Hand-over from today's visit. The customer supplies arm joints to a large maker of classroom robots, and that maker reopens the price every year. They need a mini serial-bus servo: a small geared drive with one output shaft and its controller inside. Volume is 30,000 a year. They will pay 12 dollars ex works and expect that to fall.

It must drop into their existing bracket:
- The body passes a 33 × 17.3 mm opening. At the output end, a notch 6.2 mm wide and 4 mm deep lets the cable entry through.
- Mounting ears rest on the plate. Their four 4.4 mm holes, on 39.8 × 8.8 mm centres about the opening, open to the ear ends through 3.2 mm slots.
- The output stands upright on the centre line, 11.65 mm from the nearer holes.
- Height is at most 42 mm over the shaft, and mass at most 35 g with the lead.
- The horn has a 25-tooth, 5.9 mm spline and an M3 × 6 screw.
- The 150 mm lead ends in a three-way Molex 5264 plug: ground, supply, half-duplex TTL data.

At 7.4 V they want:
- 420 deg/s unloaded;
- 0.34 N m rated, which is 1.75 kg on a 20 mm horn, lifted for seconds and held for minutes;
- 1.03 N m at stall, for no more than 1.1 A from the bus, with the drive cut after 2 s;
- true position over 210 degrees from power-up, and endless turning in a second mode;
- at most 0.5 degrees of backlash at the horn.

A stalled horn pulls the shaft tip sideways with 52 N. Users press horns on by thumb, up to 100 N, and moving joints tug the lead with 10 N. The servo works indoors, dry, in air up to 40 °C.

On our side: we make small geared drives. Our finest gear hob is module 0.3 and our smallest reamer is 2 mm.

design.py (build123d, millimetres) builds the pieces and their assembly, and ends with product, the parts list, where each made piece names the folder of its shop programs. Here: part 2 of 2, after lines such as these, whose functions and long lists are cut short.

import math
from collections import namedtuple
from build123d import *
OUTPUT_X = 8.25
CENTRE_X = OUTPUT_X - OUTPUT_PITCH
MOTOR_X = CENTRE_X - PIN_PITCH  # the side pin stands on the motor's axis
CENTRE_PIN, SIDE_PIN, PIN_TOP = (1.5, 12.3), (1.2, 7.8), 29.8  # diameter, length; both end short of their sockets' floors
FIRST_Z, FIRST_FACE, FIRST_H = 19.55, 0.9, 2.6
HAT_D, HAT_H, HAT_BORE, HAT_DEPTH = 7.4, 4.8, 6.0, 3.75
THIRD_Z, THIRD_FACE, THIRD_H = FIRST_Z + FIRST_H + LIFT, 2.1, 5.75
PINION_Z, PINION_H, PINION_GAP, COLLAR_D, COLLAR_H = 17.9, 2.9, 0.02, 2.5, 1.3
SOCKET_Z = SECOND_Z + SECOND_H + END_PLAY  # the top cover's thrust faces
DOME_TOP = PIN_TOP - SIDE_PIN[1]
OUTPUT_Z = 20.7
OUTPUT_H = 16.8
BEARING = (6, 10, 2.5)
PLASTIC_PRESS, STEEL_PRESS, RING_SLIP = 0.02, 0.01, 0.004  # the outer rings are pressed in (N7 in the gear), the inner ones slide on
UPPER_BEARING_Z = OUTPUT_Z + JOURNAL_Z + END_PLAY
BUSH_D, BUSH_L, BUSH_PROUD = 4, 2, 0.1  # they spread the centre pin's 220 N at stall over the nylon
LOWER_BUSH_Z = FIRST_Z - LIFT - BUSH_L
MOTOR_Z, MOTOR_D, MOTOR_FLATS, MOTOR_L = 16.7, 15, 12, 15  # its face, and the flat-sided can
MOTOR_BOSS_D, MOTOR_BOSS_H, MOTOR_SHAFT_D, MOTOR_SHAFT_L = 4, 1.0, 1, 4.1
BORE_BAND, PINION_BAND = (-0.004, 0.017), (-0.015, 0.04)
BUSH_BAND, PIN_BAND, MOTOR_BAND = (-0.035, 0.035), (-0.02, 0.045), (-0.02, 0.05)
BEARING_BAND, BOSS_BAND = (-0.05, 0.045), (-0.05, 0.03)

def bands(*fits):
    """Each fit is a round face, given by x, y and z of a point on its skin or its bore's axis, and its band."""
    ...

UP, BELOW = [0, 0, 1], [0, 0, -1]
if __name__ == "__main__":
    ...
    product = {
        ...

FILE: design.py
        "tolerances": {
            "Middle case": bands(
                (MOTOR_X, 0, MOTOR_Z + MOTOR_BOSS_H / 2, MOTOR_BAND),
                (MOTOR_X, 0, DOME_TOP + SIDE_PIN[0], PIN_BAND),
                (CENTRE_X, 0, LOWER_BUSH_Z + BUSH_L / 2, BUSH_BAND),
                (OUTPUT_X, (BEARING[0] - RING_SLIP) / 2, OUTPUT_Z + BEARING[2] / 2, BOSS_BAND),
            ),
            "Top cover": bands(
                (MOTOR_X, 0, SOCKET_Z + BUSH_L / 2, PIN_BAND),
                (CENTRE_X, 0, SOCKET_Z + BUSH_L / 2, BUSH_BAND),
                (OUTPUT_X, 0, UPPER_BEARING_Z + BEARING[2] / 2, BEARING_BAND),
            ),
            "Third gear": bands((0, 0, THIRD_H / 2, BORE_BAND)),
            "Second gear": bands((0, 0, HAT_H, BORE_BAND)),
            "First gear": bands((0, 0, FIRST_H / 2, BORE_BAND)),
            "Motor pinion": bands((-(MOTOR_SHAFT_D + PINION_GAP) / 2, 0, PINION_H / 2, PINION_BAND)),
        },
        "show": [
            {"move": {"output": 105}, "seconds": 1.2},
            {"move": {"output": -105}, "seconds": 2},
            {"move": {"output": -45}, "seconds": 0.8},
            {"move": {"output": 60}, "seconds": 1.2},
            {"move": {"output": 0}, "seconds": 0.8},
        ],
        "spec": {
            "size": [None, None, OUTPUT_Z + OUTPUT_H],
            "grams": 26.7,
            "volts": 7.4,
            "watts": 8.1,
            "mates": [["Output gear-1", "M3"]],
            "loads": [
                {"joint": "output", "newton_metres": 1.03},
                {"on": "Output gear-1", "newtons": 52, "way": [0, 1, 0], "at": [OUTPUT_X, 0, OUTPUT_Z + OUTPUT_H]},  # stalled on a horn of 20 mm
                {"on": "Output gear-1", "newtons": 100, "way": BELOW, "at": [OUTPUT_X, 0, OUTPUT_Z + OUTPUT_H]},  # a thumb presses the horn on
            ],
        },
    }
